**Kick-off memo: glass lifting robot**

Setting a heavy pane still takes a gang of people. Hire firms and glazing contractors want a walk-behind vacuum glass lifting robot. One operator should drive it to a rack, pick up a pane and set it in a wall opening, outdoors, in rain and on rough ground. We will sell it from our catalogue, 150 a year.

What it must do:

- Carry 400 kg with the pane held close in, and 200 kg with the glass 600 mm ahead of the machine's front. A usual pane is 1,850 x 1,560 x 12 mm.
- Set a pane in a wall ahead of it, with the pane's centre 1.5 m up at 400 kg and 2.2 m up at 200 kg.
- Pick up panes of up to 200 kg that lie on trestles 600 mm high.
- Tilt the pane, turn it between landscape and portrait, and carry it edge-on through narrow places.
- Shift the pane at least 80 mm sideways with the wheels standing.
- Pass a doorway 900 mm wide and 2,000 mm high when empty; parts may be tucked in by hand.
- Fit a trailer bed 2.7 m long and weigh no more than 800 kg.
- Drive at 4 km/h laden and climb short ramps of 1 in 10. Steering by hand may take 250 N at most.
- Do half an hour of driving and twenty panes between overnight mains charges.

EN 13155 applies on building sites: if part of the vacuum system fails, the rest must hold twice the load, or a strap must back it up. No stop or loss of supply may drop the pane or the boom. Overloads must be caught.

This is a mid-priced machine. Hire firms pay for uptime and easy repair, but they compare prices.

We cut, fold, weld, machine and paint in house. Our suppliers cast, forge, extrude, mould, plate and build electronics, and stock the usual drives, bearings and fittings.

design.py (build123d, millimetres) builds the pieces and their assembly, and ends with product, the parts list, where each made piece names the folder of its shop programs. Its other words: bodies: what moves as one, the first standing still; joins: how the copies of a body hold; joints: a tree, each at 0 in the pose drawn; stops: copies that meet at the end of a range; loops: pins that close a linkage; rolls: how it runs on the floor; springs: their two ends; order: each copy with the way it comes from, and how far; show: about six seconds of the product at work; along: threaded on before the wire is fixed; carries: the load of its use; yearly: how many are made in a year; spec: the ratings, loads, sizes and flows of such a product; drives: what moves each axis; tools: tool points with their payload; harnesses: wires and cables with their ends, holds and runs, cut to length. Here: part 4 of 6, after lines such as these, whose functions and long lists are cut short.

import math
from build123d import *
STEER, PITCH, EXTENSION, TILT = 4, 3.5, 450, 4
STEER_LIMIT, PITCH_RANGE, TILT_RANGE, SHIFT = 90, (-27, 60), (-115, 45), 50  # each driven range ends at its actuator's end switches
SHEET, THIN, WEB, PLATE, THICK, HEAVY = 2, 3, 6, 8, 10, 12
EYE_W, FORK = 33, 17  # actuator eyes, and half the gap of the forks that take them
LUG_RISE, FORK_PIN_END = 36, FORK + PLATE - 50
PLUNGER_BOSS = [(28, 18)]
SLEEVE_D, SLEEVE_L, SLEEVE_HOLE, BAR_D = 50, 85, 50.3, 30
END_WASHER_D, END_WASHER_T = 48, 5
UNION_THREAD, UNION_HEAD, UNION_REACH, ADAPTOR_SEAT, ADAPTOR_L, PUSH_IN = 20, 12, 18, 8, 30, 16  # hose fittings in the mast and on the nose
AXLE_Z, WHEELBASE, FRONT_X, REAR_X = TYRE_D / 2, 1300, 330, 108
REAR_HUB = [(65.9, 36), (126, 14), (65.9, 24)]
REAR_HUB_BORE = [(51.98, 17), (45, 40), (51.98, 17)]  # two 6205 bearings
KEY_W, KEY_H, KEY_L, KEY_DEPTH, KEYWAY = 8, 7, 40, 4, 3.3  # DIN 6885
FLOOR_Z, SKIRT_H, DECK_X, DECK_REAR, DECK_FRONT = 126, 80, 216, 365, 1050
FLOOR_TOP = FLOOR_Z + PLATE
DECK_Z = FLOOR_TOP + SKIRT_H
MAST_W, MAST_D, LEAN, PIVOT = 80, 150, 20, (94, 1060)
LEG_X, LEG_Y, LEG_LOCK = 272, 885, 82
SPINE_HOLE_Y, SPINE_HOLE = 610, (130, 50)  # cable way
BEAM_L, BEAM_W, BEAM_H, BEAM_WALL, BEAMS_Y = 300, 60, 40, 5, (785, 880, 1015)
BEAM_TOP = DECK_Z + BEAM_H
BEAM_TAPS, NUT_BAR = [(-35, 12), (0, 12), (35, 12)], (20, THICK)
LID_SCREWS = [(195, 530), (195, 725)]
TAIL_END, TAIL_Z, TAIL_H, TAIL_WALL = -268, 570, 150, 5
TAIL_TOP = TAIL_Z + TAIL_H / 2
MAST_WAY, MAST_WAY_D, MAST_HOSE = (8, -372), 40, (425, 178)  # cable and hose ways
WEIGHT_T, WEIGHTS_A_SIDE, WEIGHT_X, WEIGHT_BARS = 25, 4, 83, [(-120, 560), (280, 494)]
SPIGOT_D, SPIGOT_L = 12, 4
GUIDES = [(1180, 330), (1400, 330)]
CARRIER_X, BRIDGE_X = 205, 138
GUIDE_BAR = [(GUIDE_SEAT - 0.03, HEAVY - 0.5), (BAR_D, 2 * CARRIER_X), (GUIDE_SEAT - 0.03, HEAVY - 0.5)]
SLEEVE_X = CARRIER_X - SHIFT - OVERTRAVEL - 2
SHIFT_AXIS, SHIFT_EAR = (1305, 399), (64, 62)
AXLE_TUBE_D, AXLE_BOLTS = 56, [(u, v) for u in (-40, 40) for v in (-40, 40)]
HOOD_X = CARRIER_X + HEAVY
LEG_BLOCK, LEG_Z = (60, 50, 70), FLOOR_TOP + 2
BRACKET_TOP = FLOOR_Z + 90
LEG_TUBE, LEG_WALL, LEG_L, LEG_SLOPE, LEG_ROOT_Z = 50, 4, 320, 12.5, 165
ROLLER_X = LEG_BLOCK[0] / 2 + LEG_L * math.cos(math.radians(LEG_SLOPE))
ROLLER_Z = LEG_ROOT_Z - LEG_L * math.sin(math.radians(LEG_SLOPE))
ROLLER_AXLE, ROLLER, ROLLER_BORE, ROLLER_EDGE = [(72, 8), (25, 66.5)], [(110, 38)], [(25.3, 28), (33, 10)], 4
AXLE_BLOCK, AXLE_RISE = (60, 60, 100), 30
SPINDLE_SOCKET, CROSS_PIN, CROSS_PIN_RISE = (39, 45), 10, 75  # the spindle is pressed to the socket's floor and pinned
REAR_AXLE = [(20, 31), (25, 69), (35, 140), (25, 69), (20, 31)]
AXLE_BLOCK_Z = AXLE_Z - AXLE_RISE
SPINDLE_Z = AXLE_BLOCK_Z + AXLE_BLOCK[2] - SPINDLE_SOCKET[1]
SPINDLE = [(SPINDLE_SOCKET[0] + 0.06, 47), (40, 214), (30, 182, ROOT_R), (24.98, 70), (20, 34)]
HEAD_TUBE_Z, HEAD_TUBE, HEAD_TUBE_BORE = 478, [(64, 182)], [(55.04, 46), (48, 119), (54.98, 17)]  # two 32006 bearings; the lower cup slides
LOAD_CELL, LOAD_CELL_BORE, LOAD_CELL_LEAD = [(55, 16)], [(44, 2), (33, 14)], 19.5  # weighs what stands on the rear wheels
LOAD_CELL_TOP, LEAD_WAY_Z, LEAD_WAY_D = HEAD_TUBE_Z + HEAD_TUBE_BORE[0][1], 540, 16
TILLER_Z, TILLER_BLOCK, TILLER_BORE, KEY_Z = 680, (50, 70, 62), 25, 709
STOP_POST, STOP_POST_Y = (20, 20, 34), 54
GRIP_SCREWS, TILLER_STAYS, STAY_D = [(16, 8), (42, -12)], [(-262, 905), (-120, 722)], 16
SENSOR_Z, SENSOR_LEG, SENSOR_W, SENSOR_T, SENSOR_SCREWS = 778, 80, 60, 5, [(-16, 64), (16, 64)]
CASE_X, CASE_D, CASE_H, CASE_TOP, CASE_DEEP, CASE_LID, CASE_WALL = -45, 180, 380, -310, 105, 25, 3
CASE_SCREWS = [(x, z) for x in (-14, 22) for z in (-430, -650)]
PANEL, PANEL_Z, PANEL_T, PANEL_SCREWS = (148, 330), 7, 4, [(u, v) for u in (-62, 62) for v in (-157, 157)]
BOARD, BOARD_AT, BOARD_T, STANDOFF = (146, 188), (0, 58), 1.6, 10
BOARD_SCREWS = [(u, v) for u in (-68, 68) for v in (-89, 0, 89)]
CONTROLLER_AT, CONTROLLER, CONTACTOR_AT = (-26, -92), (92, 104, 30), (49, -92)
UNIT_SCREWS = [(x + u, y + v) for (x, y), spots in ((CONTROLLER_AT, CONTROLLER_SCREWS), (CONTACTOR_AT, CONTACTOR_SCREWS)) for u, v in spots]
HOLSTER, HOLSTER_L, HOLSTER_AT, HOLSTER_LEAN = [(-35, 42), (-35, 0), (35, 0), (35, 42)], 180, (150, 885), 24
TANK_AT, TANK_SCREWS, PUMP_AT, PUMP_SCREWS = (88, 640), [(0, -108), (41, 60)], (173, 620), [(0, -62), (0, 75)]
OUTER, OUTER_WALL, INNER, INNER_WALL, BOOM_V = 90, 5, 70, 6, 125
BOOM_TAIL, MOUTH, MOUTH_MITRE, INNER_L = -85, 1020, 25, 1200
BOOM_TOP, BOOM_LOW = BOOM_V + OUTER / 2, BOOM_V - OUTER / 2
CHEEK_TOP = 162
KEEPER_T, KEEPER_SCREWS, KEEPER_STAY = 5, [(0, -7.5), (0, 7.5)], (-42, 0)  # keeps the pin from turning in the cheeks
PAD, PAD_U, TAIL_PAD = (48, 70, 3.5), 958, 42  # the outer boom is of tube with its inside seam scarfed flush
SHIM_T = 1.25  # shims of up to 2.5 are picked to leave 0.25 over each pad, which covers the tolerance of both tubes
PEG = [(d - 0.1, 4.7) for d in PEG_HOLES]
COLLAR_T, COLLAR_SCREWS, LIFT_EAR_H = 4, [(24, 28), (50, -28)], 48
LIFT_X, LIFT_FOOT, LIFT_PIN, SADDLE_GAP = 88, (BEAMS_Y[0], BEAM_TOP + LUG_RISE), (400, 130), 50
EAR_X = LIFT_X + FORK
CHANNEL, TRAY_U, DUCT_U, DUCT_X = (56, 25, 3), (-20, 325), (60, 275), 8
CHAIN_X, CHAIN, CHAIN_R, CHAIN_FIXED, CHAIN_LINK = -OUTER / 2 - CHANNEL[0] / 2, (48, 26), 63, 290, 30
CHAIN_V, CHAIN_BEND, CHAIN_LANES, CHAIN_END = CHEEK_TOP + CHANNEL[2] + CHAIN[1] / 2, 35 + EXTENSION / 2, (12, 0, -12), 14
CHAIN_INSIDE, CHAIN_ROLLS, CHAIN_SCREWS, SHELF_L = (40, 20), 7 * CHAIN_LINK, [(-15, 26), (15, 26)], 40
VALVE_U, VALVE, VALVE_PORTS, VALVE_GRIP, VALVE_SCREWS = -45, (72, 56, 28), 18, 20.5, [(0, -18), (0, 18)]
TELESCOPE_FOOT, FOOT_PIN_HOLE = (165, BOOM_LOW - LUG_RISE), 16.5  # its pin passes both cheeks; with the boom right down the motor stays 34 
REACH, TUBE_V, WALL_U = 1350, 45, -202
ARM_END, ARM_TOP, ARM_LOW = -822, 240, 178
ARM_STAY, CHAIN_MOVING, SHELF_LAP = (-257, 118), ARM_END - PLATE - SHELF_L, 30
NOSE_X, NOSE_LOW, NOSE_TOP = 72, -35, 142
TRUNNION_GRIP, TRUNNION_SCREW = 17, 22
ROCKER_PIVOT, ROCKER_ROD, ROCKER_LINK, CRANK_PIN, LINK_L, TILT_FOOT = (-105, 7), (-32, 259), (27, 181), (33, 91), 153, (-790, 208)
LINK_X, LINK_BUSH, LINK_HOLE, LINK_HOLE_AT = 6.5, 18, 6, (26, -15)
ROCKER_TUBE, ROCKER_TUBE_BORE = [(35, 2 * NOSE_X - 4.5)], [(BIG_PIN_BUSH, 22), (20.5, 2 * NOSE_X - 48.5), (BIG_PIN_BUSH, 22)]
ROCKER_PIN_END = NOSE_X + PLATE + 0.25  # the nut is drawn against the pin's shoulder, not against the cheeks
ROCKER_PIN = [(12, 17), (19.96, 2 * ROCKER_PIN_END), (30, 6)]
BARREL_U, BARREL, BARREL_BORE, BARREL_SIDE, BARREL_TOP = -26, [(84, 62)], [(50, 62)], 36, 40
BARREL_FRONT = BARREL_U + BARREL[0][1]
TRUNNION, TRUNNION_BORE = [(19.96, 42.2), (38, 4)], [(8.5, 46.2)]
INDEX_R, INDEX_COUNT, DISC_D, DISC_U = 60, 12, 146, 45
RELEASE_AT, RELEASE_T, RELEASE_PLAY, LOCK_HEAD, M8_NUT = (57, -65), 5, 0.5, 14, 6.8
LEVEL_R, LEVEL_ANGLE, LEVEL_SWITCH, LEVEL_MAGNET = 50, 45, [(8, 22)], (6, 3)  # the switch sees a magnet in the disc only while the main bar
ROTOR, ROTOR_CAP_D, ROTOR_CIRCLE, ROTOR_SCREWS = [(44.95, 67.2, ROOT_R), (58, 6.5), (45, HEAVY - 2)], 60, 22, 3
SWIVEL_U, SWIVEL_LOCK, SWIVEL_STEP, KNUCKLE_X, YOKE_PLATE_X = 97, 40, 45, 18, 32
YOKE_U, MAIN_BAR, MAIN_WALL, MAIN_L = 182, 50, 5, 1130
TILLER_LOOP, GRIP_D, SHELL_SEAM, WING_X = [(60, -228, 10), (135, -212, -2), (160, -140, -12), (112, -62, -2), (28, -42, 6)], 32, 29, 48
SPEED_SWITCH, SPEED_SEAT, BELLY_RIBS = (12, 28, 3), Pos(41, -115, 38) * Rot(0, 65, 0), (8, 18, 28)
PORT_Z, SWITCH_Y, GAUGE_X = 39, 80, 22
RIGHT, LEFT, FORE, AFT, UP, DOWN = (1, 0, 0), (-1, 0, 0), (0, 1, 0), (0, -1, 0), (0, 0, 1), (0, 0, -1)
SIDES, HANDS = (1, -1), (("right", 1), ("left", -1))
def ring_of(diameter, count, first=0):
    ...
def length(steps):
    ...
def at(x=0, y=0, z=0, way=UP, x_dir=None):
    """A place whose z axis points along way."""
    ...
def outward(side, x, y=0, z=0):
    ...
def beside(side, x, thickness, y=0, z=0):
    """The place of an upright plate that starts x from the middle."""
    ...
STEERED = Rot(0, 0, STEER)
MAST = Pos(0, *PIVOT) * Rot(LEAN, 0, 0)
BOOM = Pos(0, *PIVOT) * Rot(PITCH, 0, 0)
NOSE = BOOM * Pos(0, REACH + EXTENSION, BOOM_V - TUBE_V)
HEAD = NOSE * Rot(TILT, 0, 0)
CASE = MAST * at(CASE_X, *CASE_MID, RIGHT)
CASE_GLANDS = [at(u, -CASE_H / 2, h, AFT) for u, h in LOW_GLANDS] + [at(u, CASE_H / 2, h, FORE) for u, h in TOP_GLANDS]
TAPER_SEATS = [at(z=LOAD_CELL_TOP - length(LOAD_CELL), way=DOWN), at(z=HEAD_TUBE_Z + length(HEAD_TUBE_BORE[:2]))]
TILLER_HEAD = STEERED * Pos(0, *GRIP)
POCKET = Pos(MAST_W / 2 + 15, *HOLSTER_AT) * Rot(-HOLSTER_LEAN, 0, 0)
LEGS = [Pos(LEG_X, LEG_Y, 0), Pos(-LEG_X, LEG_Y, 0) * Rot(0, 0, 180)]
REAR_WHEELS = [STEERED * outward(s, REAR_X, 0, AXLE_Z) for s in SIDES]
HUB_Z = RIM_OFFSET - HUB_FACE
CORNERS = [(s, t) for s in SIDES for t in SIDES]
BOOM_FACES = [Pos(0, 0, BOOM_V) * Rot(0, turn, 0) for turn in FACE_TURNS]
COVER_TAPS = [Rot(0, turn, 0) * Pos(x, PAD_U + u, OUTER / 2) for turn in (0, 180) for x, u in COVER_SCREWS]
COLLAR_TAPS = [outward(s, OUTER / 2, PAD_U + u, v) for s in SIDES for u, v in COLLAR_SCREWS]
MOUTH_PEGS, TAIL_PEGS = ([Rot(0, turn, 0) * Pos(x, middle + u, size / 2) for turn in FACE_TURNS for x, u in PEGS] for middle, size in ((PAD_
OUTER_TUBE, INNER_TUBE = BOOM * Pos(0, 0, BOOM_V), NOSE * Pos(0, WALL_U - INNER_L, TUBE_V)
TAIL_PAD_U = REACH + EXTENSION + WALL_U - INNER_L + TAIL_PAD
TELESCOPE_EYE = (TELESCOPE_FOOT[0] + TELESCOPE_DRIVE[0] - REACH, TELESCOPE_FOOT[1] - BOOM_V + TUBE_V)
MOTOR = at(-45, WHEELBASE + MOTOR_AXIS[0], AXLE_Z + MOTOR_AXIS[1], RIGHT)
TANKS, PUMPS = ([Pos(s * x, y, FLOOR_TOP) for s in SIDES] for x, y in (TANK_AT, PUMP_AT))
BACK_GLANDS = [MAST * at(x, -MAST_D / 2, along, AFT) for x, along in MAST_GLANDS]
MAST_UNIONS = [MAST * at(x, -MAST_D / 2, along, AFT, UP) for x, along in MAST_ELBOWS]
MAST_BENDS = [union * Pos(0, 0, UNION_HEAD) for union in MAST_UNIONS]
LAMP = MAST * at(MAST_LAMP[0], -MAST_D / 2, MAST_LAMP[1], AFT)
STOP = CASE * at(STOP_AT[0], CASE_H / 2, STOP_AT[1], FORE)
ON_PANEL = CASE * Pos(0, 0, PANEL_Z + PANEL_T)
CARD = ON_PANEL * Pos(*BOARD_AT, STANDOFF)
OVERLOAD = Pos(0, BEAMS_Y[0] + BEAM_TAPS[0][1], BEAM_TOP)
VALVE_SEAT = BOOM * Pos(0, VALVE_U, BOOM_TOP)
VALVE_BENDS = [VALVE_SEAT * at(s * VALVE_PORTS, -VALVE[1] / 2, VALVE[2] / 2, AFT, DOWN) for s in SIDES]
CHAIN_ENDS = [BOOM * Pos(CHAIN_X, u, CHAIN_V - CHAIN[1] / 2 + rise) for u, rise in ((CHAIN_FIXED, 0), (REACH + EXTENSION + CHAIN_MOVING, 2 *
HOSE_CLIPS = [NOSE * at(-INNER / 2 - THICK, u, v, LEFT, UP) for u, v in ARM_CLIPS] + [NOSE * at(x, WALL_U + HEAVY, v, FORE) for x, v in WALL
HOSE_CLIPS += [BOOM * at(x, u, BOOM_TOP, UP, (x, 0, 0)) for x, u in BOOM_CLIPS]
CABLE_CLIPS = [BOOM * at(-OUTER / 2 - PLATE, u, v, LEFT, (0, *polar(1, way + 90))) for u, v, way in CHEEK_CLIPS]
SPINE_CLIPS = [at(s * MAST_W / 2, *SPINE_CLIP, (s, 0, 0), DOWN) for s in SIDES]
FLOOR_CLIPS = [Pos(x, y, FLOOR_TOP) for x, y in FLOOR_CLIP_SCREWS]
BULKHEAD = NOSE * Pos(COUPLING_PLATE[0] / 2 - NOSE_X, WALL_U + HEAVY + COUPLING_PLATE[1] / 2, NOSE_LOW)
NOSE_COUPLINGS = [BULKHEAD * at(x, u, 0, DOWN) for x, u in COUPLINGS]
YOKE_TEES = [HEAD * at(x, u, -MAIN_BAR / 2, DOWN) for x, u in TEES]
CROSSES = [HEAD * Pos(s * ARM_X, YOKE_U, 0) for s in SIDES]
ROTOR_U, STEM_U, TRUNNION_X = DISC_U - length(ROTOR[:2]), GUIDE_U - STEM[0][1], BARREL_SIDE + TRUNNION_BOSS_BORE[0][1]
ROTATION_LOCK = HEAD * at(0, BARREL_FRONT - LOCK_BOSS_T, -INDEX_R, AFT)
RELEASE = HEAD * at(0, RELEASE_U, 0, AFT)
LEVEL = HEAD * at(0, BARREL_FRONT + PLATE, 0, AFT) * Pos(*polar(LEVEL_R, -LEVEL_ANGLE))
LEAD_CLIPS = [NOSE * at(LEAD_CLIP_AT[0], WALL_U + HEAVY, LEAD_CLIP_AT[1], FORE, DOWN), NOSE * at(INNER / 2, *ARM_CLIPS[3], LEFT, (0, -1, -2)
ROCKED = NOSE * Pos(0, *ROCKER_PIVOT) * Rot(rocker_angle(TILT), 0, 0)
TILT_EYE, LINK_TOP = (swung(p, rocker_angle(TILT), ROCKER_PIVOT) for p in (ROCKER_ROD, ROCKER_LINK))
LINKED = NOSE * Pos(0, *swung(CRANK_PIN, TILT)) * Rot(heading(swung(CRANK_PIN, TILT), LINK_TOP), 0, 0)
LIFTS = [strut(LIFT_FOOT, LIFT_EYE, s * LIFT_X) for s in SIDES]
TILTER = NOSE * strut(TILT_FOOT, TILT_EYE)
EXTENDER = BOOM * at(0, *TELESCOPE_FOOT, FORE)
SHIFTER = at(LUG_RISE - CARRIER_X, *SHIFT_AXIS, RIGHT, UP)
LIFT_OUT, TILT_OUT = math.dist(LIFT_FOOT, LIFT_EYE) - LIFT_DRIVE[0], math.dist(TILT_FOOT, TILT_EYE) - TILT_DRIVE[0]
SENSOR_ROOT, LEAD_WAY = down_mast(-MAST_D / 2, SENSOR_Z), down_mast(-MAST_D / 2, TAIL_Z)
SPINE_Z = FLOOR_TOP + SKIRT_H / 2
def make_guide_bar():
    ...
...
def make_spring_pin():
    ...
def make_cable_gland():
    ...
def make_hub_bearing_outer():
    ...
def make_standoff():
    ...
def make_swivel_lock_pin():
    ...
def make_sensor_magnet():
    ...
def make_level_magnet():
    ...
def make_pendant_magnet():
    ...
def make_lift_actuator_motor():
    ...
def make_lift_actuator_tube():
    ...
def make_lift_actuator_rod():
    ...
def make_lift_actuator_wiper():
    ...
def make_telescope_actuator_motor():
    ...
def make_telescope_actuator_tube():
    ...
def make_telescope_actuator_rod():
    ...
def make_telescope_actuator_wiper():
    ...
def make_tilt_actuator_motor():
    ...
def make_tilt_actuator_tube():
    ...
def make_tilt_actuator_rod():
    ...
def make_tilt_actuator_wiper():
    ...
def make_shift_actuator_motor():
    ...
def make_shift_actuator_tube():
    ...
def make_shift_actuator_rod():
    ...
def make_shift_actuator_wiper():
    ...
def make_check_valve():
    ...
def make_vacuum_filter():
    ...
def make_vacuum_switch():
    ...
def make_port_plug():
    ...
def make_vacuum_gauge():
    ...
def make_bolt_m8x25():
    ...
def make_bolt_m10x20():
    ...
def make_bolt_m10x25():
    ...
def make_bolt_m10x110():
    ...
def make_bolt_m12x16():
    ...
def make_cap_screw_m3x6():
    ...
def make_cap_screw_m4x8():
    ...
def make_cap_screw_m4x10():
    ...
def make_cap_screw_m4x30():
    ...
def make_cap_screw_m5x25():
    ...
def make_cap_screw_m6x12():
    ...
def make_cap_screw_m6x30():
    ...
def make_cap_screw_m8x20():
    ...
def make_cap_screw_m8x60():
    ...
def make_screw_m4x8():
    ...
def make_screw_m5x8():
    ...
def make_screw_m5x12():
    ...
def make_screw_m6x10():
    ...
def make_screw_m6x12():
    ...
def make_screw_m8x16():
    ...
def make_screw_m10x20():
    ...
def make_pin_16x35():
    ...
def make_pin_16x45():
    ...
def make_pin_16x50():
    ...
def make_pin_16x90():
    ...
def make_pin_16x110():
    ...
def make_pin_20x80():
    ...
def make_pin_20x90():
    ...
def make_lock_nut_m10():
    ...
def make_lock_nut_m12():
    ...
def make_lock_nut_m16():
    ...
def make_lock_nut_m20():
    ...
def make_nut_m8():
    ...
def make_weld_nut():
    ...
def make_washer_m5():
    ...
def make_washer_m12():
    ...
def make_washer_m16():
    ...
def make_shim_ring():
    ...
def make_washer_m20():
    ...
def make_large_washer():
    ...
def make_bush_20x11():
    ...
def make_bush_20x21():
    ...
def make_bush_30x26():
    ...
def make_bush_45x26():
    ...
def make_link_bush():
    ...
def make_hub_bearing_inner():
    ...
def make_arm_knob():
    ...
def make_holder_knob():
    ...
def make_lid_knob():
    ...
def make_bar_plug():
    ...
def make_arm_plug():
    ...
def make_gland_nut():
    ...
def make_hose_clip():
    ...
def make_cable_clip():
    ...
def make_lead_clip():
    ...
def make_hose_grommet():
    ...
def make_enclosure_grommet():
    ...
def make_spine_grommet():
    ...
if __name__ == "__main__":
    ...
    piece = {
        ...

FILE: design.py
        "Rotor disc": make_rotor_disc(), "Knuckle plate": make_knuckle_plate(), "Yoke plate": make_yoke_plate(), "Main bar": make_main_bar(),
        "Arm sleeve": make_arm_sleeve(), "Cross arm": make_cross_arm(), "Cup holder": make_cup_holder(), "Stem guide": make_stem_guide(), "Front hub": make_front_hub(),
        "Rear hub": make_rear_hub(), "Hub spacer": make_hub_spacer(), "Steering cap": make_steering_cap(), "Arm spacer": make_arm_spacer(),
        "Link spacer": make_link_spacer(), "Foot spacer": make_foot_spacer(), "Spindle": make_spindle(), "Pivot pin": make_pivot_pin(), "Rocker pin": make_rocker_pin(),
        "Trunnion": make_trunnion(), "Guide bar": make_guide_bar(), "Cup stem": make_cup_stem(), "Cup spring": make_cup_spring(), "Pad shim": make_pad_shim(),
        "Roller": make_roller(), "Wear pad": make_wear_pad(), "Mouth pad": make_mouth_pad(), "Mounting panel": make_mounting_panel(),
        "Control board": make_control_board(), "Tyre": make_tyre(), "Rim": make_rim(), "Transaxle": make_transaxle(), "Traction motor": make_traction_motor(),
        "Half shaft": make_half_shaft(), "Lift actuator motor": make_lift_actuator_motor(), "Lift actuator tube": make_lift_actuator_tube(),
        "Lift actuator rod": make_lift_actuator_rod(), "Lift actuator wiper": make_lift_actuator_wiper(), "Telescope actuator motor": make_telescope_actuator_motor(),
        "Telescope actuator tube": make_telescope_actuator_tube(), "Telescope actuator rod": make_telescope_actuator_rod(),
        "Telescope actuator wiper": make_telescope_actuator_wiper(), "Tilt actuator motor": make_tilt_actuator_motor(), "Tilt actuator tube": make_tilt_actuator_tube(),
        "Tilt actuator rod": make_tilt_actuator_rod(), "Tilt actuator wiper": make_tilt_actuator_wiper(), "Shift actuator motor": make_shift_actuator_motor(),
        "Shift actuator tube": make_shift_actuator_tube(), "Shift actuator rod": make_shift_actuator_rod(), "Shift actuator wiper": make_shift_actuator_wiper(),
        "Tiller head": make_tiller_head(), "Tiller head cover": make_tiller_head_cover(), "Belly pad": make_belly_pad(), "Throttle wing": make_throttle_wing(),
        "Steering sensor": make_steering_sensor(), "Battery": make_battery(), "Isolator": make_isolator(), "Main fuse": make_main_fuse(), "Charger": make_charger(),
        "Enclosure": make_enclosure(), "Enclosure lid": make_enclosure_lid(), "Traction controller": make_traction_controller(), "Contactor": make_contactor(),
        "Stop button": make_stop_button(), "Stop contacts": make_stop_contacts(), "Alarm lamp": make_alarm_lamp(), "Overload switch": make_overload_switch(),
        "Pendant": make_pendant(), "Vacuum pump": make_vacuum_pump(), "Reservoir": make_reservoir(), "Check valve": make_check_valve(),
        "Vacuum filter": make_vacuum_filter(), "Vacuum switch": make_vacuum_switch(), "Port plug": make_port_plug(), "Vacuum gauge": make_vacuum_gauge(),
        "Vacuum valve": make_vacuum_valve(), "Valve knob": make_valve_knob(), "Hose bend": make_hose_bend(), "Cup elbow": make_cup_elbow(),
        "Hose coupling": make_hose_coupling(), "Hose tee": make_hose_tee(), "Energy chain bend": make_energy_chain_bend(), "Energy chain run": make_energy_chain_run(),
        "Chain bracket": make_chain_bracket(), "Cup plate": make_cup_plate(), "Cup seal": make_cup_seal(), "Glass pane": make_glass_pane(),
        "Bolt M8x25": make_bolt_m8x25(), "Bolt M10x20": make_bolt_m10x20(), "Bolt M10x25": make_bolt_m10x25(), "Bolt M10x110": make_bolt_m10x110(),
        "Bolt M12x16": make_bolt_m12x16(), "Cap screw M3x6": make_cap_screw_m3x6(), "Cap screw M4x8": make_cap_screw_m4x8(), "Cap screw M4x10": make_cap_screw_m4x10(),
        "Cap screw M4x30": make_cap_screw_m4x30(), "Cap screw M5x25": make_cap_screw_m5x25(), "Cap screw M6x12": make_cap_screw_m6x12(),
        "Cap screw M8x20": make_cap_screw_m8x20(), "Cap screw M8x60": make_cap_screw_m8x60(), "Screw M4x8": make_screw_m4x8(), "Screw M5x8": make_screw_m5x8(),
        "Screw M5x12": make_screw_m5x12(), "Screw M6x10": make_screw_m6x10(), "Screw M6x12": make_screw_m6x12(), "Screw M8x16": make_screw_m8x16(),
        "Screw M10x20": make_screw_m10x20(), "Cap screw M6x30": make_cap_screw_m6x30(), "Pin 16x35": make_pin_16x35(), "Pin 16x45": make_pin_16x45(), "Pin 16x50": make_pin_16x50(),
        "Pin 16x90": make_pin_16x90(), "Pin 20x80": make_pin_20x80(), "Pin 20x90": make_pin_20x90(), "Lock nut M10": make_lock_nut_m10(),
        "Lock nut M12": make_lock_nut_m12(), "Lock nut M16": make_lock_nut_m16(), "Lock nut M20": make_lock_nut_m20(), "Nut M8": make_nut_m8(),
        "Battery rod": make_battery_rod(), "Weld nut": make_weld_nut(), "Washer M5": make_washer_m5(), "Washer M12": make_washer_m12(), "Shim ring": make_shim_ring(),
        "Washer M20": make_washer_m20(), "Large washer": make_large_washer(), "Bush 20x11": make_bush_20x11(), "Bush 20x21": make_bush_20x21(),
        "Bush 30x26": make_bush_30x26(), "Bush 45x26": make_bush_45x26(), "Link bush": make_link_bush(), "Hub bearing outer": make_hub_bearing_outer(),
        "Hub bearing inner": make_hub_bearing_inner(), "Taper cup": make_taper_cup(), "Taper cone": make_taper_cone(), "Steering seal": make_steering_seal(),
        "Tiller key": make_tiller_key(), "Plunger body": make_plunger_body(), "Plunger pin": make_plunger_pin(), "Arm knob": make_arm_knob(),
        "Holder knob": make_holder_knob(), "Lid knob": make_lid_knob(), "Bar plug": make_bar_plug(), "Arm plug": make_arm_plug(), "Cable gland": make_cable_gland(),
        "Gland nut": make_gland_nut(), "Hose clip": make_hose_clip(), "Cable clip": make_cable_clip(), "Standoff": make_standoff(),
        "Pendant magnet": make_pendant_magnet(), "Sensor magnet": make_sensor_magnet(), "Swivel lock pin": make_swivel_lock_pin(), "Hose grommet": make_hose_grommet(),
        "Enclosure grommet": make_enclosure_grommet(), "Spine grommet": make_spine_grommet(), "Mouth shim": make_mouth_shim(), "Pad peg": make_pad_peg(),
        "Pad cover": make_pad_cover(), "Trunnion cap": make_trunnion_cap(), "Rotor plunger body": make_rotor_plunger_body(), "Rotor plunger pin": make_rotor_plunger_pin(),
        "Spring pin": make_spring_pin(), "Mast union": make_mast_union(), "Hose adaptor": make_hose_adaptor(), "Pendant stop": make_pendant_stop(),
        "Spindle collar": make_spindle_collar(), "Axle load cell": make_axle_load_cell(), "Release bar": make_release_bar(), "Release button": make_release_button(),
        "Level switch": make_level_switch(), "Level magnet": make_level_magnet(), "Lead clip": make_lead_clip(), "Pin 16x110": make_pin_16x110(),
        "Washer M16": make_washer_m16(), "Speed switch": make_speed_switch(),
    }
    assembly = Compound(children=[
        Pos(0, 0, FLOOR_Z) * piece["Floor plate"],  # Floor plate-1
        MAST * at(way=RIGHT) * piece["Mast back"],  # Mast back-1
        MAST * at(0, MAST_D / 2, 0, AFT) * piece["Mast front"],  # Mast front-1
        *[MAST * beside(s, MAST_W / 2 - WEB, WEB) * piece["Mast side"] for s in SIDES],  # Mast side
        at(-SLEEVE_L / 2, *PIVOT, RIGHT) * piece["Sleeve"],  # Sleeve-1
        Pos(0, 0, SPINE_Z) * piece["Spine"],  # Spine-1
        Pos(0, 0, FLOOR_TOP) * piece["Skirt"],  # Skirt-1
        Pos(0, 0, DECK_Z) * Rot(0, 180, 0) * piece["Skirt"],  # Skirt-2
        *[at(s * x, y, DECK_Z - WEB, UP, (-s, 0, 0)) * piece["Tab"] for s in SIDES for x, y in LID_SCREWS],  # Tab
        *[at(0, LEG_Y + s * PLATE / 2, 0, (0, -s, 0), (s, 0, 0)) * piece["Deck rib"] for s in SIDES],  # Deck rib
        *[beside(s, BRIDGE_X, HEAVY) * piece["Bridge plate"] for s in SIDES],  # Bridge plate
        *[outward(s, SLEEVE_X - SLEEVE_L, y, z) * piece["Sleeve"] for s in SIDES for y, z in GUIDES],  # Sleeve
        at(BRIDGE_X, *SHIFT_AXIS, RIGHT) * piece["Shift ear"],  # Shift ear-1
        *[at(BRIDGE_X, SHIFT_AXIS[0], SHIFT_AXIS[1] + z, UP, FORE) * piece["Lug"] for z in (FORK, -FORK - PLATE)],  # Lug
        *[Pos(0, y, DECK_Z + BEAM_H / 2) * piece["Cross beam"] for y in BEAMS_Y],  # Cross beam
        *[Pos(0, y + BEAM_TAPS[0][1], BEAM_TOP - BEAM_WALL - NUT_BAR[1]) * piece["Nut bar"] for y in BEAMS_Y],  # Nut bar
        *[Pos(t * LIFT_X, 0, 0) * beside(s, FORK, PLATE, BEAMS_Y[0], BEAM_TOP) * piece["Lug"] for t, s in CORNERS],  # Lug
        *[leg * Pos(0, 0, BRACKET_TOP - PLATE) * piece["Leg bracket"] for leg in LEGS],  # Leg bracket
        *[leg * Pos(LEG_LOCK, 0, BRACKET_TOP) * piece["Leg lock boss"] for leg in LEGS],  # Leg lock boss
        Pos(0, 0, DECK_Z) * piece["Deck strip"],  # Deck strip-1
        Pos(0, 0, DECK_Z + THIN) * Rot(0, 180, 0) * piece["Deck strip"],  # Deck strip-2
        Pos(0, 0, TAIL_Z) * piece["Tail beam"],  # Tail beam-1
        Pos(0, 0, HEAD_TUBE_Z) * piece["Head tube"],  # Head tube-1
        at(0, TAIL_END, TAIL_Z, AFT) * piece["Tail eye"],  # Tail eye-1
        Pos(0, STOP_POST_Y, TAIL_TOP) * piece["Stop post"],  # Stop post-1
        *[outward(s, MAST_W / 2 - SPIGOT_L, y, z) * piece["Weight bar"] for s in SIDES for y, z in WEIGHT_BARS],  # Weight bar
        POCKET * at(0, -22, 30, LEFT) * piece["Holster pad"],  # Holster pad-1
        POCKET * Pos(HOLSTER[2][0], 0, 0) * Rot(0, 0, 180) * piece["Holster"],  # Holster-1
        *[outward(s, SLEEVE_L / 2, *PIVOT) * piece["Bush 30x26"] for s in SIDES],  # Bush 30x26
        *[outward(s, SLEEVE_X, y, z) * piece["Bush 30x26"] for s in SIDES for y, z in GUIDES],  # Bush 30x26
        *[clip * piece["Cable clip"] for clip in SPINE_CLIPS + FLOOR_CLIPS],  # Cable clip
        *[clip * Pos(0, 0, 2) * piece["Screw M5x8"] for clip in SPINE_CLIPS + FLOOR_CLIPS],  # Screw M5x8
        *[at(-length(GUIDE_BAR) / 2, y, z, RIGHT) * piece["Guide bar"] for y, z in GUIDES],  # Guide bar
        Pos(0, WHEELBASE, AXLE_Z) * piece["Transaxle"],  # Transaxle-1
        MOTOR * piece["Traction motor"],  # Traction motor-1
        *[outward(s, 0, WHEELBASE, AXLE_Z) * piece["Half shaft"] for s in SIDES],  # Half shaft
        beside(1, CARRIER_X, HEAVY) * piece["Carrier plate"],  # Carrier plate-1
        beside(-1, CARRIER_X, HEAVY) * piece["Carrier plate"],  # Carrier plate-2
        *[at(-CARRIER_X, SHIFT_AXIS[0], SHIFT_AXIS[1] + z, UP, AFT) * piece["Lug"] for z in (FORK, -FORK - PLATE)],  # Lug
        *[outward(s, HOOD_X, WHEELBASE + u, AXLE_Z + v) * piece["Bolt M10x25"] for s in SIDES for u, v in AXLE_BOLTS],  # Bolt M10x25
        *[outward(s, HOOD_X, y, z) * piece["End washer"] for s in SIDES for y, z in GUIDES],  # End washer
        *[outward(s, HOOD_X + END_WASHER_T, y, z) * piece["Bolt M10x20"] for s in SIDES for y, z in GUIDES],  # Bolt M10x20
        SHIFTER * piece["Shift actuator motor"],  # Shift actuator motor-1
        SHIFTER * piece["Shift actuator tube"],  # Shift actuator tube-1
        SHIFTER * piece["Shift actuator wiper"],  # Shift actuator wiper-1
        SHIFTER * Pos(0, 0, SHIFT) * piece["Shift actuator rod"],  # Shift actuator rod-1
        at(LUG_RISE - CARRIER_X, SHIFT_AXIS[0], SHIFT_AXIS[1] + FORK_PIN_END) * piece["Pin 16x50"],  # Pin 16x50-1
        at(LUG_RISE - CARRIER_X, SHIFT_AXIS[0], SHIFT_AXIS[1] + FORK_PIN_END, DOWN) * piece["Lock nut M12"],  # Lock nut M12-1
        at(BRIDGE_X - LUG_RISE, SHIFT_AXIS[0], SHIFT_AXIS[1] + FORK_PIN_END) * piece["Pin 16x50"],  # Pin 16x50-2
        at(BRIDGE_X - LUG_RISE, SHIFT_AXIS[0], SHIFT_AXIS[1] + FORK_PIN_END, DOWN) * piece["Lock nut M12"],  # Lock nut M12-2
        LEGS[0] * Pos(0, 0, LEG_Z) * piece["Leg block"],  # Leg block-1
        LEGS[0] * Pos(LEG_BLOCK[0] / 2, 0, LEG_ROOT_Z) * Rot(0, 0, -90) * Rot(-LEG_SLOPE, 0, 0) * piece["Leg tube"],  # Leg tube-1
        LEGS[0] * Pos(0, 0, LEG_Z + LEG_BLOCK[2] - PLATE) * piece["Leg quadrant"],  # Leg quadrant-1
        LEGS[0] * at(ROLLER_X, 0, ROLLER_Z, RIGHT) * piece["Roller axle"],  # Roller axle-1
        *[LEGS[0] * at(z=z, way=way) * piece["Bush 20x21"] for z, way in ((LEG_Z + LEG_BLOCK[2], UP), (LEG_Z, DOWN))],  # Bush 20x21
        *[LEGS[0] * at(ROLLER_X + ROLLER_AXLE[0][1] + k * length(ROLLER), 0, ROLLER_Z, RIGHT) * piece["Roller"] for k in range(2)],  # Roller
        LEGS[0] * at(ROLLER_X + length(ROLLER_AXLE), 0, ROLLER_Z, RIGHT) * piece["Large washer"],  # Large washer-1
        LEGS[0] * at(ROLLER_X + length(ROLLER_AXLE) + 2.5, 0, ROLLER_Z, RIGHT) * piece["Screw M10x20"],  # Screw M10x20-1
        LEGS[1] * Pos(0, 0, LEG_Z) * piece["Leg block"],  # Leg block-2
        LEGS[1] * Pos(LEG_BLOCK[0] / 2, 0, LEG_ROOT_Z) * Rot(0, 0, -90) * Rot(-LEG_SLOPE, 0, 0) * piece["Leg tube"],  # Leg tube-2
        LEGS[1] * at(z=LEG_Z + LEG_BLOCK[2], way=DOWN) * piece["Leg quadrant"],  # Leg quadrant-2
        LEGS[1] * at(ROLLER_X, 0, ROLLER_Z, RIGHT) * piece["Roller axle"],  # Roller axle-2
        *[LEGS[1] * at(z=z, way=way) * piece["Bush 20x21"] for z, way in ((LEG_Z + LEG_BLOCK[2], UP), (LEG_Z, DOWN))],  # Bush 20x21
        *[LEGS[1] * at(ROLLER_X + ROLLER_AXLE[0][1] + k * length(ROLLER), 0, ROLLER_Z, RIGHT) * piece["Roller"] for k in range(2)],  # Roller
        LEGS[1] * at(ROLLER_X + length(ROLLER_AXLE), 0, ROLLER_Z, RIGHT) * piece["Large washer"],  # Large washer-2
        LEGS[1] * at(ROLLER_X + length(ROLLER_AXLE) + 2.5, 0, ROLLER_Z, RIGHT) * piece["Screw M10x20"],  # Screw M10x20-2
        *[leg * Pos(0, 0, FLOOR_Z) * piece["Pin 20x90"] for leg in LEGS],  # Pin 20x90
        *[leg * at(z=FLOOR_Z, way=DOWN) * piece["Lock nut M16"] for leg in LEGS],  # Lock nut M16
        *[leg * Pos(LEG_LOCK, 0, BRACKET_TOP + length(PLUNGER_BOSS)) * piece["Plunger body"] for leg in LEGS],  # Plunger body
        *[leg * Pos(LEG_LOCK, 0, BRACKET_TOP + length(PLUNGER_BOSS)) * piece["Plunger pin"] for leg in LEGS],  # Plunger pin
        Pos(0, 0, LOAD_CELL_TOP - length(LOAD_CELL)) * piece["Axle load cell"],  # Axle load cell-1
        *[seat * piece["Taper cup"] for seat in TAPER_SEATS],  # Taper cup
        *[seat * piece["Taper cone"] for seat in TAPER_SEATS],  # Taper cone
        Pos(0, 0, HEAD_TUBE_Z) * piece["Steering seal"],  # Steering seal-1
        STEERED * Pos(0, 0, AXLE_BLOCK_Z) * piece["Axle block"],  # Axle block-1
        STEERED * at(-length(REAR_AXLE) / 2, 0, AXLE_Z, RIGHT) * piece["Rear axle"],  # Rear axle-1
        STEERED * Pos(0, 0, SPINDLE_Z) * piece["Spindle"],  # Spindle-1
        STEERED * at(0, -AXLE_BLOCK[1] / 2, AXLE_BLOCK_Z + CROSS_PIN_RISE, FORE) * piece["Spring pin"],  # Spring pin-1

        Pos(0, 0, SPINDLE_Z + length(SPINDLE[:2])) * piece["Spindle collar"],  # Spindle collar-1
        Pos(0, 0, HEAD_TUBE_Z + length(HEAD_TUBE)) * piece["Steering cap"],  # Steering cap-1
        STEERED * at(TILLER_BORE / 2 - KEY_DEPTH, 0, KEY_Z, RIGHT, UP) * piece["Tiller key"],  # Tiller key-1
        STEERED * Pos(0, 0, TILLER_Z) * piece["Tiller block"],  # Tiller block-1
        *[STEERED * beside(s, TILLER_BLOCK[0] / 2, WEB) * piece["Tiller plate"] for s in SIDES],  # Tiller plate
        *[STEERED * at(-TILLER_BLOCK[0] / 2, y, z, RIGHT) * piece["Tiller stay"] for y, z in TILLER_STAYS],  # Tiller stay
        STEERED * Pos(0, 0, TILLER_Z - PLATE) * piece["Stop plate"],  # Stop plate-1
        Pos(0, 0, TILLER_Z + TILLER_BLOCK[2]) * piece["Washer M20"],  # Washer M20-1
        Pos(0, 0, TILLER_Z + TILLER_BLOCK[2] + 3) * piece["Lock nut M20"],  # Lock nut M20-1
        Pos(0, 0, SPINDLE_Z + length(SPINDLE)) * piece["Sensor magnet"],  # Sensor magnet-1
        TILLER_HEAD * piece["Tiller head"],  # Tiller head-1
        TILLER_HEAD * piece["Tiller head cover"],  # Tiller head cover-1
        TILLER_HEAD * piece["Belly pad"],  # Belly pad-1
        TILLER_HEAD * SPEED_SEAT * piece["Speed switch"],  # Speed switch-1
        *[TILLER_HEAD * outward(s, WING_X, *TILLER_LOOP[0][1:]) * piece["Throttle wing"] for s in SIDES],  # Throttle wing
        *[TILLER_HEAD * outward(s, TILLER_BLOCK[0] / 2 + WEB, u, v) * piece["Screw M8x16"] for s in SIDES for u, v in GRIP_SCREWS],  # Screw M8x16
        REAR_WHEELS[0] * Pos(0, 0, HUB_Z) * piece["Rear hub"],  # Rear hub-1
        REAR_WHEELS[0] * at(z=HUB_Z + length(REAR_HUB_BORE[:1]), way=DOWN) * piece["Hub bearing outer"],  # Hub bearing outer-1
        REAR_WHEELS[0] * at(z=HUB_Z + length(REAR_HUB_BORE[:1]), way=DOWN) * piece["Hub bearing inner"],  # Hub bearing inner-1
        REAR_WHEELS[0] * Pos(0, 0, HUB_Z + length(REAR_HUB_BORE[:1])) * piece["Hub spacer"],  # Hub spacer-1
        REAR_WHEELS[0] * Pos(0, 0, HUB_Z + length(REAR_HUB_BORE[:2])) * piece["Hub bearing outer"],  # Hub bearing outer-2
        REAR_WHEELS[0] * Pos(0, 0, HUB_Z + length(REAR_HUB_BORE[:2])) * piece["Hub bearing inner"],  # Hub bearing inner-2
        REAR_WHEELS[1] * Pos(0, 0, HUB_Z) * piece["Rear hub"],  # Rear hub-2
        REAR_WHEELS[1] * at(z=HUB_Z + length(REAR_HUB_BORE[:1]), way=DOWN) * piece["Hub bearing outer"],  # Hub bearing outer-3
        REAR_WHEELS[1] * at(z=HUB_Z + length(REAR_HUB_BORE[:1]), way=DOWN) * piece["Hub bearing inner"],  # Hub bearing inner-3
        REAR_WHEELS[1] * Pos(0, 0, HUB_Z + length(REAR_HUB_BORE[:1])) * piece["Hub spacer"],  # Hub spacer-2
        REAR_WHEELS[1] * Pos(0, 0, HUB_Z + length(REAR_HUB_BORE[:2])) * piece["Hub bearing outer"],  # Hub bearing outer-4
        REAR_WHEELS[1] * Pos(0, 0, HUB_Z + length(REAR_HUB_BORE[:2])) * piece["Hub bearing inner"],  # Hub bearing inner-4
        *[wheel * Pos(0, 0, HUB_Z + length(REAR_HUB) - 2) * piece["Washer M20"] for wheel in REAR_WHEELS],  # Washer M20
        *[wheel * Pos(0, 0, HUB_Z + length(REAR_HUB) + 1) * piece["Lock nut M20"] for wheel in REAR_WHEELS],  # Lock nut M20
        LAMP * piece["Alarm lamp"],  # Alarm lamp-1
        at(-SENSOR_W / 2, way=RIGHT) * piece["Sensor bracket"],  # Sensor bracket-1
        *[MAST * at(x, -MAST_D / 2 - SENSOR_T, SENSOR_ROOT + up, AFT) * piece["Screw M6x12"] for x, up in SENSOR_SCREWS],  # Screw M6x12
        Pos(0, 0, SENSOR_Z + SENSOR_T) * piece["Steering sensor"],  # Steering sensor-1
        TANKS[0] * piece["Reservoir"],  # Reservoir-1
        TANKS[0] * at(0, 98, PORT_Z, FORE) * piece["Check valve"],  # Check valve-1
        TANKS[0] * outward(1, 36, SWITCH_Y, PORT_Z) * piece["Vacuum switch"],  # Vacuum switch-1
        TANKS[0] * outward(-1, 36, SWITCH_Y, PORT_Z) * piece["Port plug"],  # Port plug-1
        TANKS[1] * piece["Reservoir"],  # Reservoir-2
        TANKS[1] * at(0, 98, PORT_Z, FORE) * piece["Check valve"],  # Check valve-2
        TANKS[1] * outward(-1, 36, SWITCH_Y, PORT_Z) * piece["Vacuum switch"],  # Vacuum switch-2
        TANKS[1] * outward(1, 36, SWITCH_Y, PORT_Z) * piece["Port plug"],  # Port plug-2
        *[Pos(s * (TANK_AT[0] + u), TANK_AT[1] + v, FLOOR_TOP + 6) * piece["Cap screw M6x12"] for s in SIDES for u, v in TANK_SCREWS],  # Cap screw M6x12
        *[tank * at(0, -98, PORT_Z, AFT) * piece["Vacuum filter"] for tank in TANKS],  # Vacuum filter
        *[pump * piece["Vacuum pump"] for pump in PUMPS],  # Vacuum pump
        *[pump * Pos(u, v, 6) * piece["Cap screw M6x12"] for pump in PUMPS for u, v in PUMP_SCREWS],  # Cap screw M6x12
        *[outward(s, MAST_W / 2, *MAST_HOSE) * piece["Hose grommet"] for s in SIDES],  # Hose grommet
        at(0, SPINE_HOLE_Y, DECK_Z, UP, FORE) * piece["Spine grommet"],  # Spine grommet-1
        *[union * piece["Mast union"] for union in MAST_UNIONS],  # Mast union
        *[bend * piece["Hose bend"] for bend in MAST_BENDS],  # Hose bend
        *[gland * piece["Cable gland"] for gland in BACK_GLANDS],  # Cable gland
        OVERLOAD * piece["Overload switch"],  # Overload switch-1
        *[OVERLOAD * Pos(x, 0, 10) * piece["Bolt M8x25"] for x, _ in BEAM_TAPS[::2]],  # Bolt M8x25
        *[lift * piece["Lift actuator motor"] for lift in LIFTS],  # Lift actuator motor
        *[lift * piece["Lift actuator tube"] for lift in LIFTS],  # Lift actuator tube
        *[lift * piece["Lift actuator wiper"] for lift in LIFTS],  # Lift actuator wiper
        *[lift * Pos(0, 0, LIFT_OUT) * piece["Lift actuator rod"] for lift in LIFTS],  # Lift actuator rod
        *[outward(s, LIFT_X + FORK_PIN_END, *LIFT_FOOT) * piece["Pin 16x50"] for s in SIDES],  # Pin 16x50
        *[outward(s, LIFT_X + FORK_PIN_END, *LIFT_FOOT) * at(way=DOWN) * piece["Lock nut M12"] for s in SIDES],  # Lock nut M12
        OUTER_TUBE * piece["Outer boom"],  # Outer boom-1
        BOOM * at(0, BOOM_TAIL, BOOM_V, AFT) * piece["Boom cap"],  # Boom cap-1
        *[BOOM * beside(s, OUTER / 2, PLATE) * piece["Boom cheek"] for s in SIDES],  # Boom cheek
        *[BOOM * beside(s, OUTER / 2, COLLAR_T, PAD_U, BOOM_V) * piece["Mouth plate"] for s in SIDES],  # Mouth plate
        *[BOOM * outward(s, OUTER / 2, *LIFT_PIN) * piece["Lift boss"] for s in SIDES],  # Lift boss
        BOOM * at(0, LIFT_PIN[0] - SADDLE_GAP / 2, 0, AFT) * piece["Eye saddle"],  # Eye saddle-1
        BOOM * at(0, LIFT_PIN[0] + SADDLE_GAP / 2 + THICK, 0, AFT) * piece["Saddle"],  # Saddle-1
        *[BOOM * outward(s, EAR_X, *LIFT_PIN) * piece["Lift ear"] for s in SIDES],  # Lift ear
        *[BOOM * at(x, TELESCOPE_FOOT[0], BOOM_LOW, LEFT) * piece["Lug"] for x in (FORK + PLATE, -FORK)],  # Lug
        BOOM * at(CHAIN_X, TRAY_U[1], CHEEK_TOP, AFT) * piece["Chain tray"],  # Chain tray-1
        BOOM * at(DUCT_X, DUCT_U[0], BOOM_TOP + CHANNEL[1], FORE) * piece["Hose duct"],  # Hose duct-1
        INNER_TUBE * piece["Inner boom"],  # Inner boom-1
        *[NOSE * beside(s, FORK, PLATE) * piece["Telescope lug"] for s in SIDES],  # Telescope lug
        NOSE * at(0, WALL_U + HEAVY, 0, AFT) * piece["Nose wall"],  # Nose wall-1
        *[NOSE * beside(s, INNER / 2, THICK) * piece["Nose arm"] for s in SIDES],  # Nose arm
        NOSE * at(0, ARM_END, (ARM_TOP + ARM_LOW) / 2, AFT) * piece["Arm bridge"],  # Arm bridge-1
        CHAIN_ENDS[1] * Pos(0, 0, -WEB) * piece["Chain shelf"],  # Chain shelf-1
        *[NOSE * beside(s, NOSE_X, PLATE) * piece["Nose cheek"] for s in SIDES],  # Nose cheek
        *[NOSE * beside(s, NOSE_X + PLATE, HEAVY) * Rot(0, 0, 180) * piece["Trunnion block"] for s in SIDES],  # Trunnion block
        *[NOSE * beside(s, NOSE_X + PLATE, HEAVY) * piece["Trunnion cap"] for s in SIDES],  # Trunnion cap
        *[NOSE * Pos(s * (NOSE_X + PLATE + HEAVY / 2), t * TRUNNION_SCREW, TRUNNION_GRIP) * piece["Cap screw M6x30"] for s, t in CORNERS],  # Cap screw M6x30
        BULKHEAD * piece["Coupling plate"],  # Coupling plate-1
        *[NOSE * outward(s, NOSE_X + PLATE + HEAVY) * piece["Bush 20x21"] for s in SIDES],  # Bush 20x21
        *[BOOM * face * Pos(0, TAIL_PAD_U, INNER / 2) * piece["Pad shim"] for face in BOOM_FACES],  # Pad shim
        *[BOOM * face * Pos(0, TAIL_PAD_U, INNER / 2 + SHIM_T) * piece["Wear pad"] for face in BOOM_FACES],  # Wear pad
        *[INNER_TUBE * peg * Pos(0, 0, -PEG[0][1]) * piece["Pad peg"] for peg in TAIL_PEGS],  # Pad peg
        NOSE * at(-INNER / 2, *ARM_STAY, RIGHT) * piece["Arm spacer"],  # Arm spacer-1
        NOSE * outward(-1, INNER / 2 + THICK, *ARM_STAY) * piece["Bolt M10x110"],  # Bolt M10x110-1
        NOSE * outward(1, INNER / 2 + THICK, *ARM_STAY) * piece["Lock nut M10"],  # Lock nut M10-1
        *[BOOM * face * at(0, PAD_U, OUTER / 2 - OUTER_WALL, DOWN) * piece["Mouth shim"] for face in BOOM_FACES],  # Mouth shim
        *[BOOM * face * at(0, PAD_U, OUTER / 2 - OUTER_WALL - SHIM_T, DOWN) * piece["Mouth pad"] for face in BOOM_FACES],  # Mouth pad
        *[OUTER_TUBE * peg * Pos(0, 0, -OUTER_WALL - PEG[0][1]) * piece["Pad peg"] for peg in MOUTH_PEGS],  # Pad peg
        *[BOOM * face * Pos(0, PAD_U, OUTER / 2) * piece["Pad cover"] for face in BOOM_FACES[:2]],  # Pad cover
        *[OUTER_TUBE * tap * Pos(0, 0, WEB) * piece["Screw M5x12"] for tap in COVER_TAPS],  # Screw M5x12
        *[OUTER_TUBE * tap * Pos(0, 0, COLLAR_T) * piece["Screw M5x8"] for tap in COLLAR_TAPS],  # Screw M5x8
        EXTENDER * piece["Telescope actuator motor"],  # Telescope actuator motor-1
        EXTENDER * piece["Telescope actuator tube"],  # Telescope actuator tube-1
        EXTENDER * piece["Telescope actuator wiper"],  # Telescope actuator wiper-1
        EXTENDER * Pos(0, 0, EXTENSION) * piece["Telescope actuator rod"],  # Telescope actuator rod-1
        BOOM * outward(1, OUTER / 2 + PLATE, *TELESCOPE_FOOT) * piece["Washer M16"],  # Washer M16-1
        BOOM * at(-OUTER / 2 - PLATE, *TELESCOPE_FOOT, RIGHT) * piece["Pin 16x110"],  # Pin 16x110-1
        BOOM * at(-OUTER / 2 - PLATE, *TELESCOPE_FOOT, LEFT) * piece["Lock nut M12"],  # Lock nut M12-5
        NOSE * at(FORK_PIN_END, *TELESCOPE_EYE, RIGHT) * piece["Pin 16x50"],  # Pin 16x50-5
        NOSE * at(FORK_PIN_END, *TELESCOPE_EYE, LEFT) * piece["Lock nut M12"],  # Lock nut M12-6
        BOOM * at(-OUTER / 2 - PLATE, way=RIGHT) * piece["Pivot pin"],  # Pivot pin-1
        BOOM * beside(-1, OUTER / 2 + PLATE, KEEPER_T) * piece["Pivot keeper"],  # Pivot keeper-1
        *[BOOM * outward(-1, OUTER / 2 + PLATE + KEEPER_T, u, v) * piece["Cap screw M8x20"] for u, v in KEEPER_SCREWS],  # Cap screw M8x20
        BOOM * outward(-1, OUTER / 2 + PLATE + KEEPER_T, *KEEPER_STAY) * piece["Screw M6x12"],  # Screw M6x12-3
        *[BOOM * outward(s, EAR_X + WEB - 45, *LIFT_PIN) * piece["Pin 16x45"] for s in SIDES],  # Pin 16x45
        VALVE_SEAT * piece["Vacuum valve"],  # Vacuum valve-1
        VALVE_SEAT * at(-VALVE[0] / 2 - 18, -12, VALVE[2] - 6, LEFT) * piece["Valve knob"],  # Valve knob-1
        *[VALVE_SEAT * Pos(x, u, VALVE_GRIP) * piece["Cap screw M5x25"] for x, u in VALVE_SCREWS],  # Cap screw M5x25
        *[VALVE_SEAT * Pos(s * GAUGE_X, 0, VALVE[2]) * piece["Vacuum gauge"] for s in SIDES],  # Vacuum gauge
        *[bend * piece["Hose bend"] for bend in VALVE_BENDS],  # Hose bend
        *[end * piece["Chain bracket"] for end in CHAIN_ENDS],  # Chain bracket
        *[end * Pos(x, u, 3) * piece["Screw M4x8"] for end in CHAIN_ENDS for x, u in CHAIN_SCREWS],  # Screw M4x8
        BOOM * Pos(CHAIN_X, CHAIN_BEND, CHAIN_V + CHAIN_R) * piece["Energy chain bend"],  # Energy chain bend-1
        BOOM * Pos(CHAIN_X, CHAIN_BEND + CHAIN_ROLLS, CHAIN_V + 2 * CHAIN_R) * piece["Energy chain run"],  # Energy chain run-1
        *[clip * piece["Hose clip"] for clip in HOSE_CLIPS],  # Hose clip
        *[clip * Pos(0, 0, 2) * piece["Screw M5x8"] for clip in HOSE_CLIPS[:-2]],  # Screw M5x8
        *[clip * Pos(0, 0, 2) * piece["Washer M5"] for clip in HOSE_CLIPS[-2:]],  # Washer M5
        *[clip * Pos(0, 0, 3) * piece["Screw M5x8"] for clip in HOSE_CLIPS[-2:]],  # Screw M5x8
        *[coupling * piece["Hose coupling"] for coupling in NOSE_COUPLINGS],  # Hose coupling
        *[coupling * at(z=-ADAPTOR_SEAT, way=DOWN) * piece["Hose adaptor"] for coupling in NOSE_COUPLINGS],  # Hose adaptor
        *[clip * piece["Lead clip"] for clip in LEAD_CLIPS],  # Lead clip
        *[clip * Pos(0, 0, 2) * piece["Screw M5x8"] for clip in LEAD_CLIPS],  # Screw M5x8
        CASE * piece["Enclosure"],  # Enclosure-1
        *[MAST * at(x, MAST_D / 2 + CASE_WALL, along, FORE) * piece["Screw M6x10"] for x, along in CASE_SCREWS],  # Screw M6x10
        MAST * at(MAST_WAY[0], MAST_D / 2 + CASE_WALL, MAST_WAY[1], FORE) * piece["Enclosure grommet"],  # Enclosure grommet-1
        *[CASE * gland * piece["Cable gland"] for gland in CASE_GLANDS],  # Cable gland
        *[CASE * gland * at(z=-CASE_WALL, way=DOWN) * piece["Gland nut"] for gland in CASE_GLANDS],  # Gland nut
        STOP * piece["Stop button"],  # Stop button-1
        STOP * at(z=-CASE_WALL, way=DOWN) * piece["Stop contacts"],  # Stop contacts-1
        CASE * Pos(0, 0, PANEL_Z) * piece["Mounting panel"],  # Mounting panel-1
        ON_PANEL * Pos(*CONTROLLER_AT) * piece["Traction controller"],  # Traction controller-1
        ON_PANEL * Pos(*CONTACTOR_AT) * piece["Contactor"],  # Contactor-1
        *[ON_PANEL * Pos(u, v, 5) * piece["Cap screw M4x10"] for u, v in UNIT_SCREWS],  # Cap screw M4x10
        *[ON_PANEL * Pos(*BOARD_AT) * Pos(u, v) * piece["Standoff"] for u, v in BOARD_SCREWS],  # Standoff
        CARD * piece["Control board"],  # Control board-1
        *[CARD * Pos(u, v, BOARD_T) * piece["Cap screw M3x6"] for u, v in BOARD_SCREWS],  # Cap screw M3x6
        *[ON_PANEL * Pos(u, v) * piece["Cap screw M4x8"] for u, v in PANEL_SCREWS],  # Cap screw M4x8
        HEAD * at(0, BARREL_U, 0, FORE) * piece["Hub barrel"],  # Hub barrel-1
        *[HEAD * outward(s, BARREL_SIDE) * piece["Trunnion boss"] for s in SIDES],  # Trunnion boss
        HEAD * at(-HEAVY / 2, way=RIGHT) * piece["Crank"],  # Crank-1
        HEAD * at(0, BARREL_FRONT + PLATE, 0, AFT) * piece["Index plate"],  # Index plate-1
        HEAD * at(0, BARREL_FRONT, -INDEX_R, AFT) * piece["Plunger boss"],  # Plunger boss-1
        *[HEAD * at(0, u, 0, way) * piece["Bush 45x26"] for u, way in ((BARREL_FRONT, FORE), (BARREL_U, AFT))],  # Bush 45x26
        HEAD * at(0, ROTOR_U, 0, FORE) * piece["Rotor shaft"],  # Rotor shaft-1
        HEAD * at(0, DISC_U, 0, FORE) * piece["Rotor disc"],  # Rotor disc-1
        *[HEAD * at(0, DISC_U, 0, FORE) * Pos(x, y) * piece["Level magnet"] for x, y in ring_of(2 * LEVEL_R, 2, LEVEL_ANGLE)],  # Level magnet
        *[HEAD * beside(s, KNUCKLE_X, HEAVY, SWIVEL_U) * piece["Knuckle plate"] for s in SIDES],  # Knuckle plate
        *[HEAD * outward(s, KNUCKLE_X + HEAVY, SWIVEL_U) * piece["Bush 20x11"] for s in SIDES],  # Bush 20x11
        HEAD * at(0, ROTOR_U, 0, AFT) * piece["Rotor cap"],  # Rotor cap-1
        *[HEAD * at(x, ROTOR_U - WEB, z, AFT) * piece["Cap screw M8x20"] for x, z in ring_of(ROTOR_CIRCLE, ROTOR_SCREWS)],  # Cap screw M8x20
        ROTATION_LOCK * piece["Rotor plunger body"],  # Rotor plunger body-1
        ROTATION_LOCK * piece["Rotor plunger pin"],  # Rotor plunger pin-1
        *[ROTATION_LOCK * Pos(0, 0, LOCK_HEAD + z) * piece["Nut M8"] for z in (0, M8_NUT + RELEASE_T)],  # Nut M8
        RELEASE * piece["Release bar"],  # Release bar-1
        RELEASE * at(*RELEASE_AT, 0, DOWN) * piece["Release button"],  # Release button-1
        RELEASE * Pos(*RELEASE_AT, RELEASE_T) * piece["Screw M6x12"],  # Screw M6x12-4
        LEVEL * piece["Level switch"],  # Level switch-1
        *[HEAD * outward(s, TRUNNION_X) * piece["Trunnion"] for s in SIDES],  # Trunnion
        *[HEAD * outward(s, TRUNNION_X + length(TRUNNION)) * piece["Cap screw M8x60"] for s in SIDES],  # Cap screw M8x60
        ROCKED * at(-length(ROCKER_TUBE) / 2, way=RIGHT) * piece["Rocker tube"],  # Rocker tube-1
        *[ROCKED * beside(s, FORK, PLATE) * piece["Rocker"] for s in SIDES],  # Rocker
        *[ROCKED * outward(s, length(ROCKER_TUBE) / 2) * piece["Bush 20x21"] for s in SIDES],  # Bush 20x21
        NOSE * at(-ROCKER_PIN_END - ROCKER_PIN[0][1], *ROCKER_PIVOT, RIGHT) * piece["Rocker pin"],  # Rocker pin-1
        NOSE * outward(-1, ROCKER_PIN_END, *ROCKER_PIVOT) * piece["Washer M12"],  # Washer M12-1
        NOSE * outward(-1, ROCKER_PIN_END + 2.5, *ROCKER_PIVOT) * piece["Lock nut M12"],  # Lock nut M12-7
        LINKED * beside(1, LINK_X, THICK) * piece["Tilt link"],  # Tilt link-1
        *[LINKED * beside(1, LINK_X, THICK, u) * piece["Link bush"] for u in (0, LINK_L)],  # Link bush
        LINKED * beside(-1, LINK_X, THICK) * piece["Tilt link"],  # Tilt link-2
        *[LINKED * beside(-1, LINK_X, THICK, u) * piece["Link bush"] for u in (0, LINK_L)],  # Link bush
        NOSE * at(-HEAVY / 2, *LINK_TOP, RIGHT) * piece["Link spacer"],  # Link spacer-1
        NOSE * at(FORK_PIN_END, *LINK_TOP, RIGHT) * piece["Pin 16x50"],  # Pin 16x50-6
        NOSE * at(FORK_PIN_END, *LINK_TOP, LEFT) * piece["Lock nut M12"],  # Lock nut M12-8
        HEAD * at(FORK, *CRANK_PIN, RIGHT) * piece["Shim ring"],  # Shim ring-1
        HEAD * at(-FORK, *CRANK_PIN, RIGHT) * piece["Pin 16x35"],  # Pin 16x35-1
        HEAD * at(-FORK, *CRANK_PIN, LEFT) * piece["Washer M12"],  # Washer M12-2
        HEAD * at(-FORK - 2.5, *CRANK_PIN, LEFT) * piece["Lock nut M12"],  # Lock nut M12-9
        TILTER * piece["Tilt actuator motor"],  # Tilt actuator motor-1
        TILTER * piece["Tilt actuator tube"],  # Tilt actuator tube-1
        TILTER * piece["Tilt actuator wiper"],  # Tilt actuator wiper-1
        TILTER * Pos(0, 0, TILT_OUT) * piece["Tilt actuator rod"],  # Tilt actuator rod-1
        *[NOSE * outward(s, FORK, *TILT_FOOT) * piece["Foot spacer"] for s in SIDES],  # Foot spacer
        NOSE * at(INNER / 2 + THICK, *TILT_FOOT, LEFT) * piece["Pin 16x90"],  # Pin 16x90-1
        NOSE * at(INNER / 2 + THICK, *TILT_FOOT, RIGHT) * piece["Lock nut M12"],  # Lock nut M12-10
        NOSE * at(FORK_PIN_END, *TILT_EYE, RIGHT) * piece["Pin 16x50"],  # Pin 16x50-7
        NOSE * at(FORK_PIN_END, *TILT_EYE, LEFT) * piece["Lock nut M12"],  # Lock nut M12-11
        *[clip * piece["Cable clip"] for clip in CABLE_CLIPS],  # Cable clip
        *[clip * Pos(0, 0, 2) * piece["Screw M5x8"] for clip in CABLE_CLIPS],  # Screw M5x8
        HEAD * Pos(0, YOKE_U, 0) * piece["Main bar"],  # Main bar-1
        *[HEAD * beside(s, YOKE_PLATE_X, PLATE, SWIVEL_U) * piece["Yoke plate"] for s in SIDES],  # Yoke plate
        HEAD * at(YOKE_PLATE_X + PLATE - 80, SWIVEL_U, 0, RIGHT) * piece["Pin 20x80"],  # Pin 20x80-1
        HEAD * at(YOKE_PLATE_X + PLATE - 80, SWIVEL_U, 0, LEFT) * piece["Lock nut M16"],  # Lock nut M16-3
        HEAD * at(YOKE_PLATE_X + PLATE, SWIVEL_U + SWIVEL_LOCK, 0, RIGHT) * piece["Swivel lock pin"],  # Swivel lock pin-1
        *[tee * piece["Hose tee"] for tee in YOKE_TEES],  # Hose tee
        CROSSES[0] * piece["Arm sleeve"],  # Arm sleeve-1
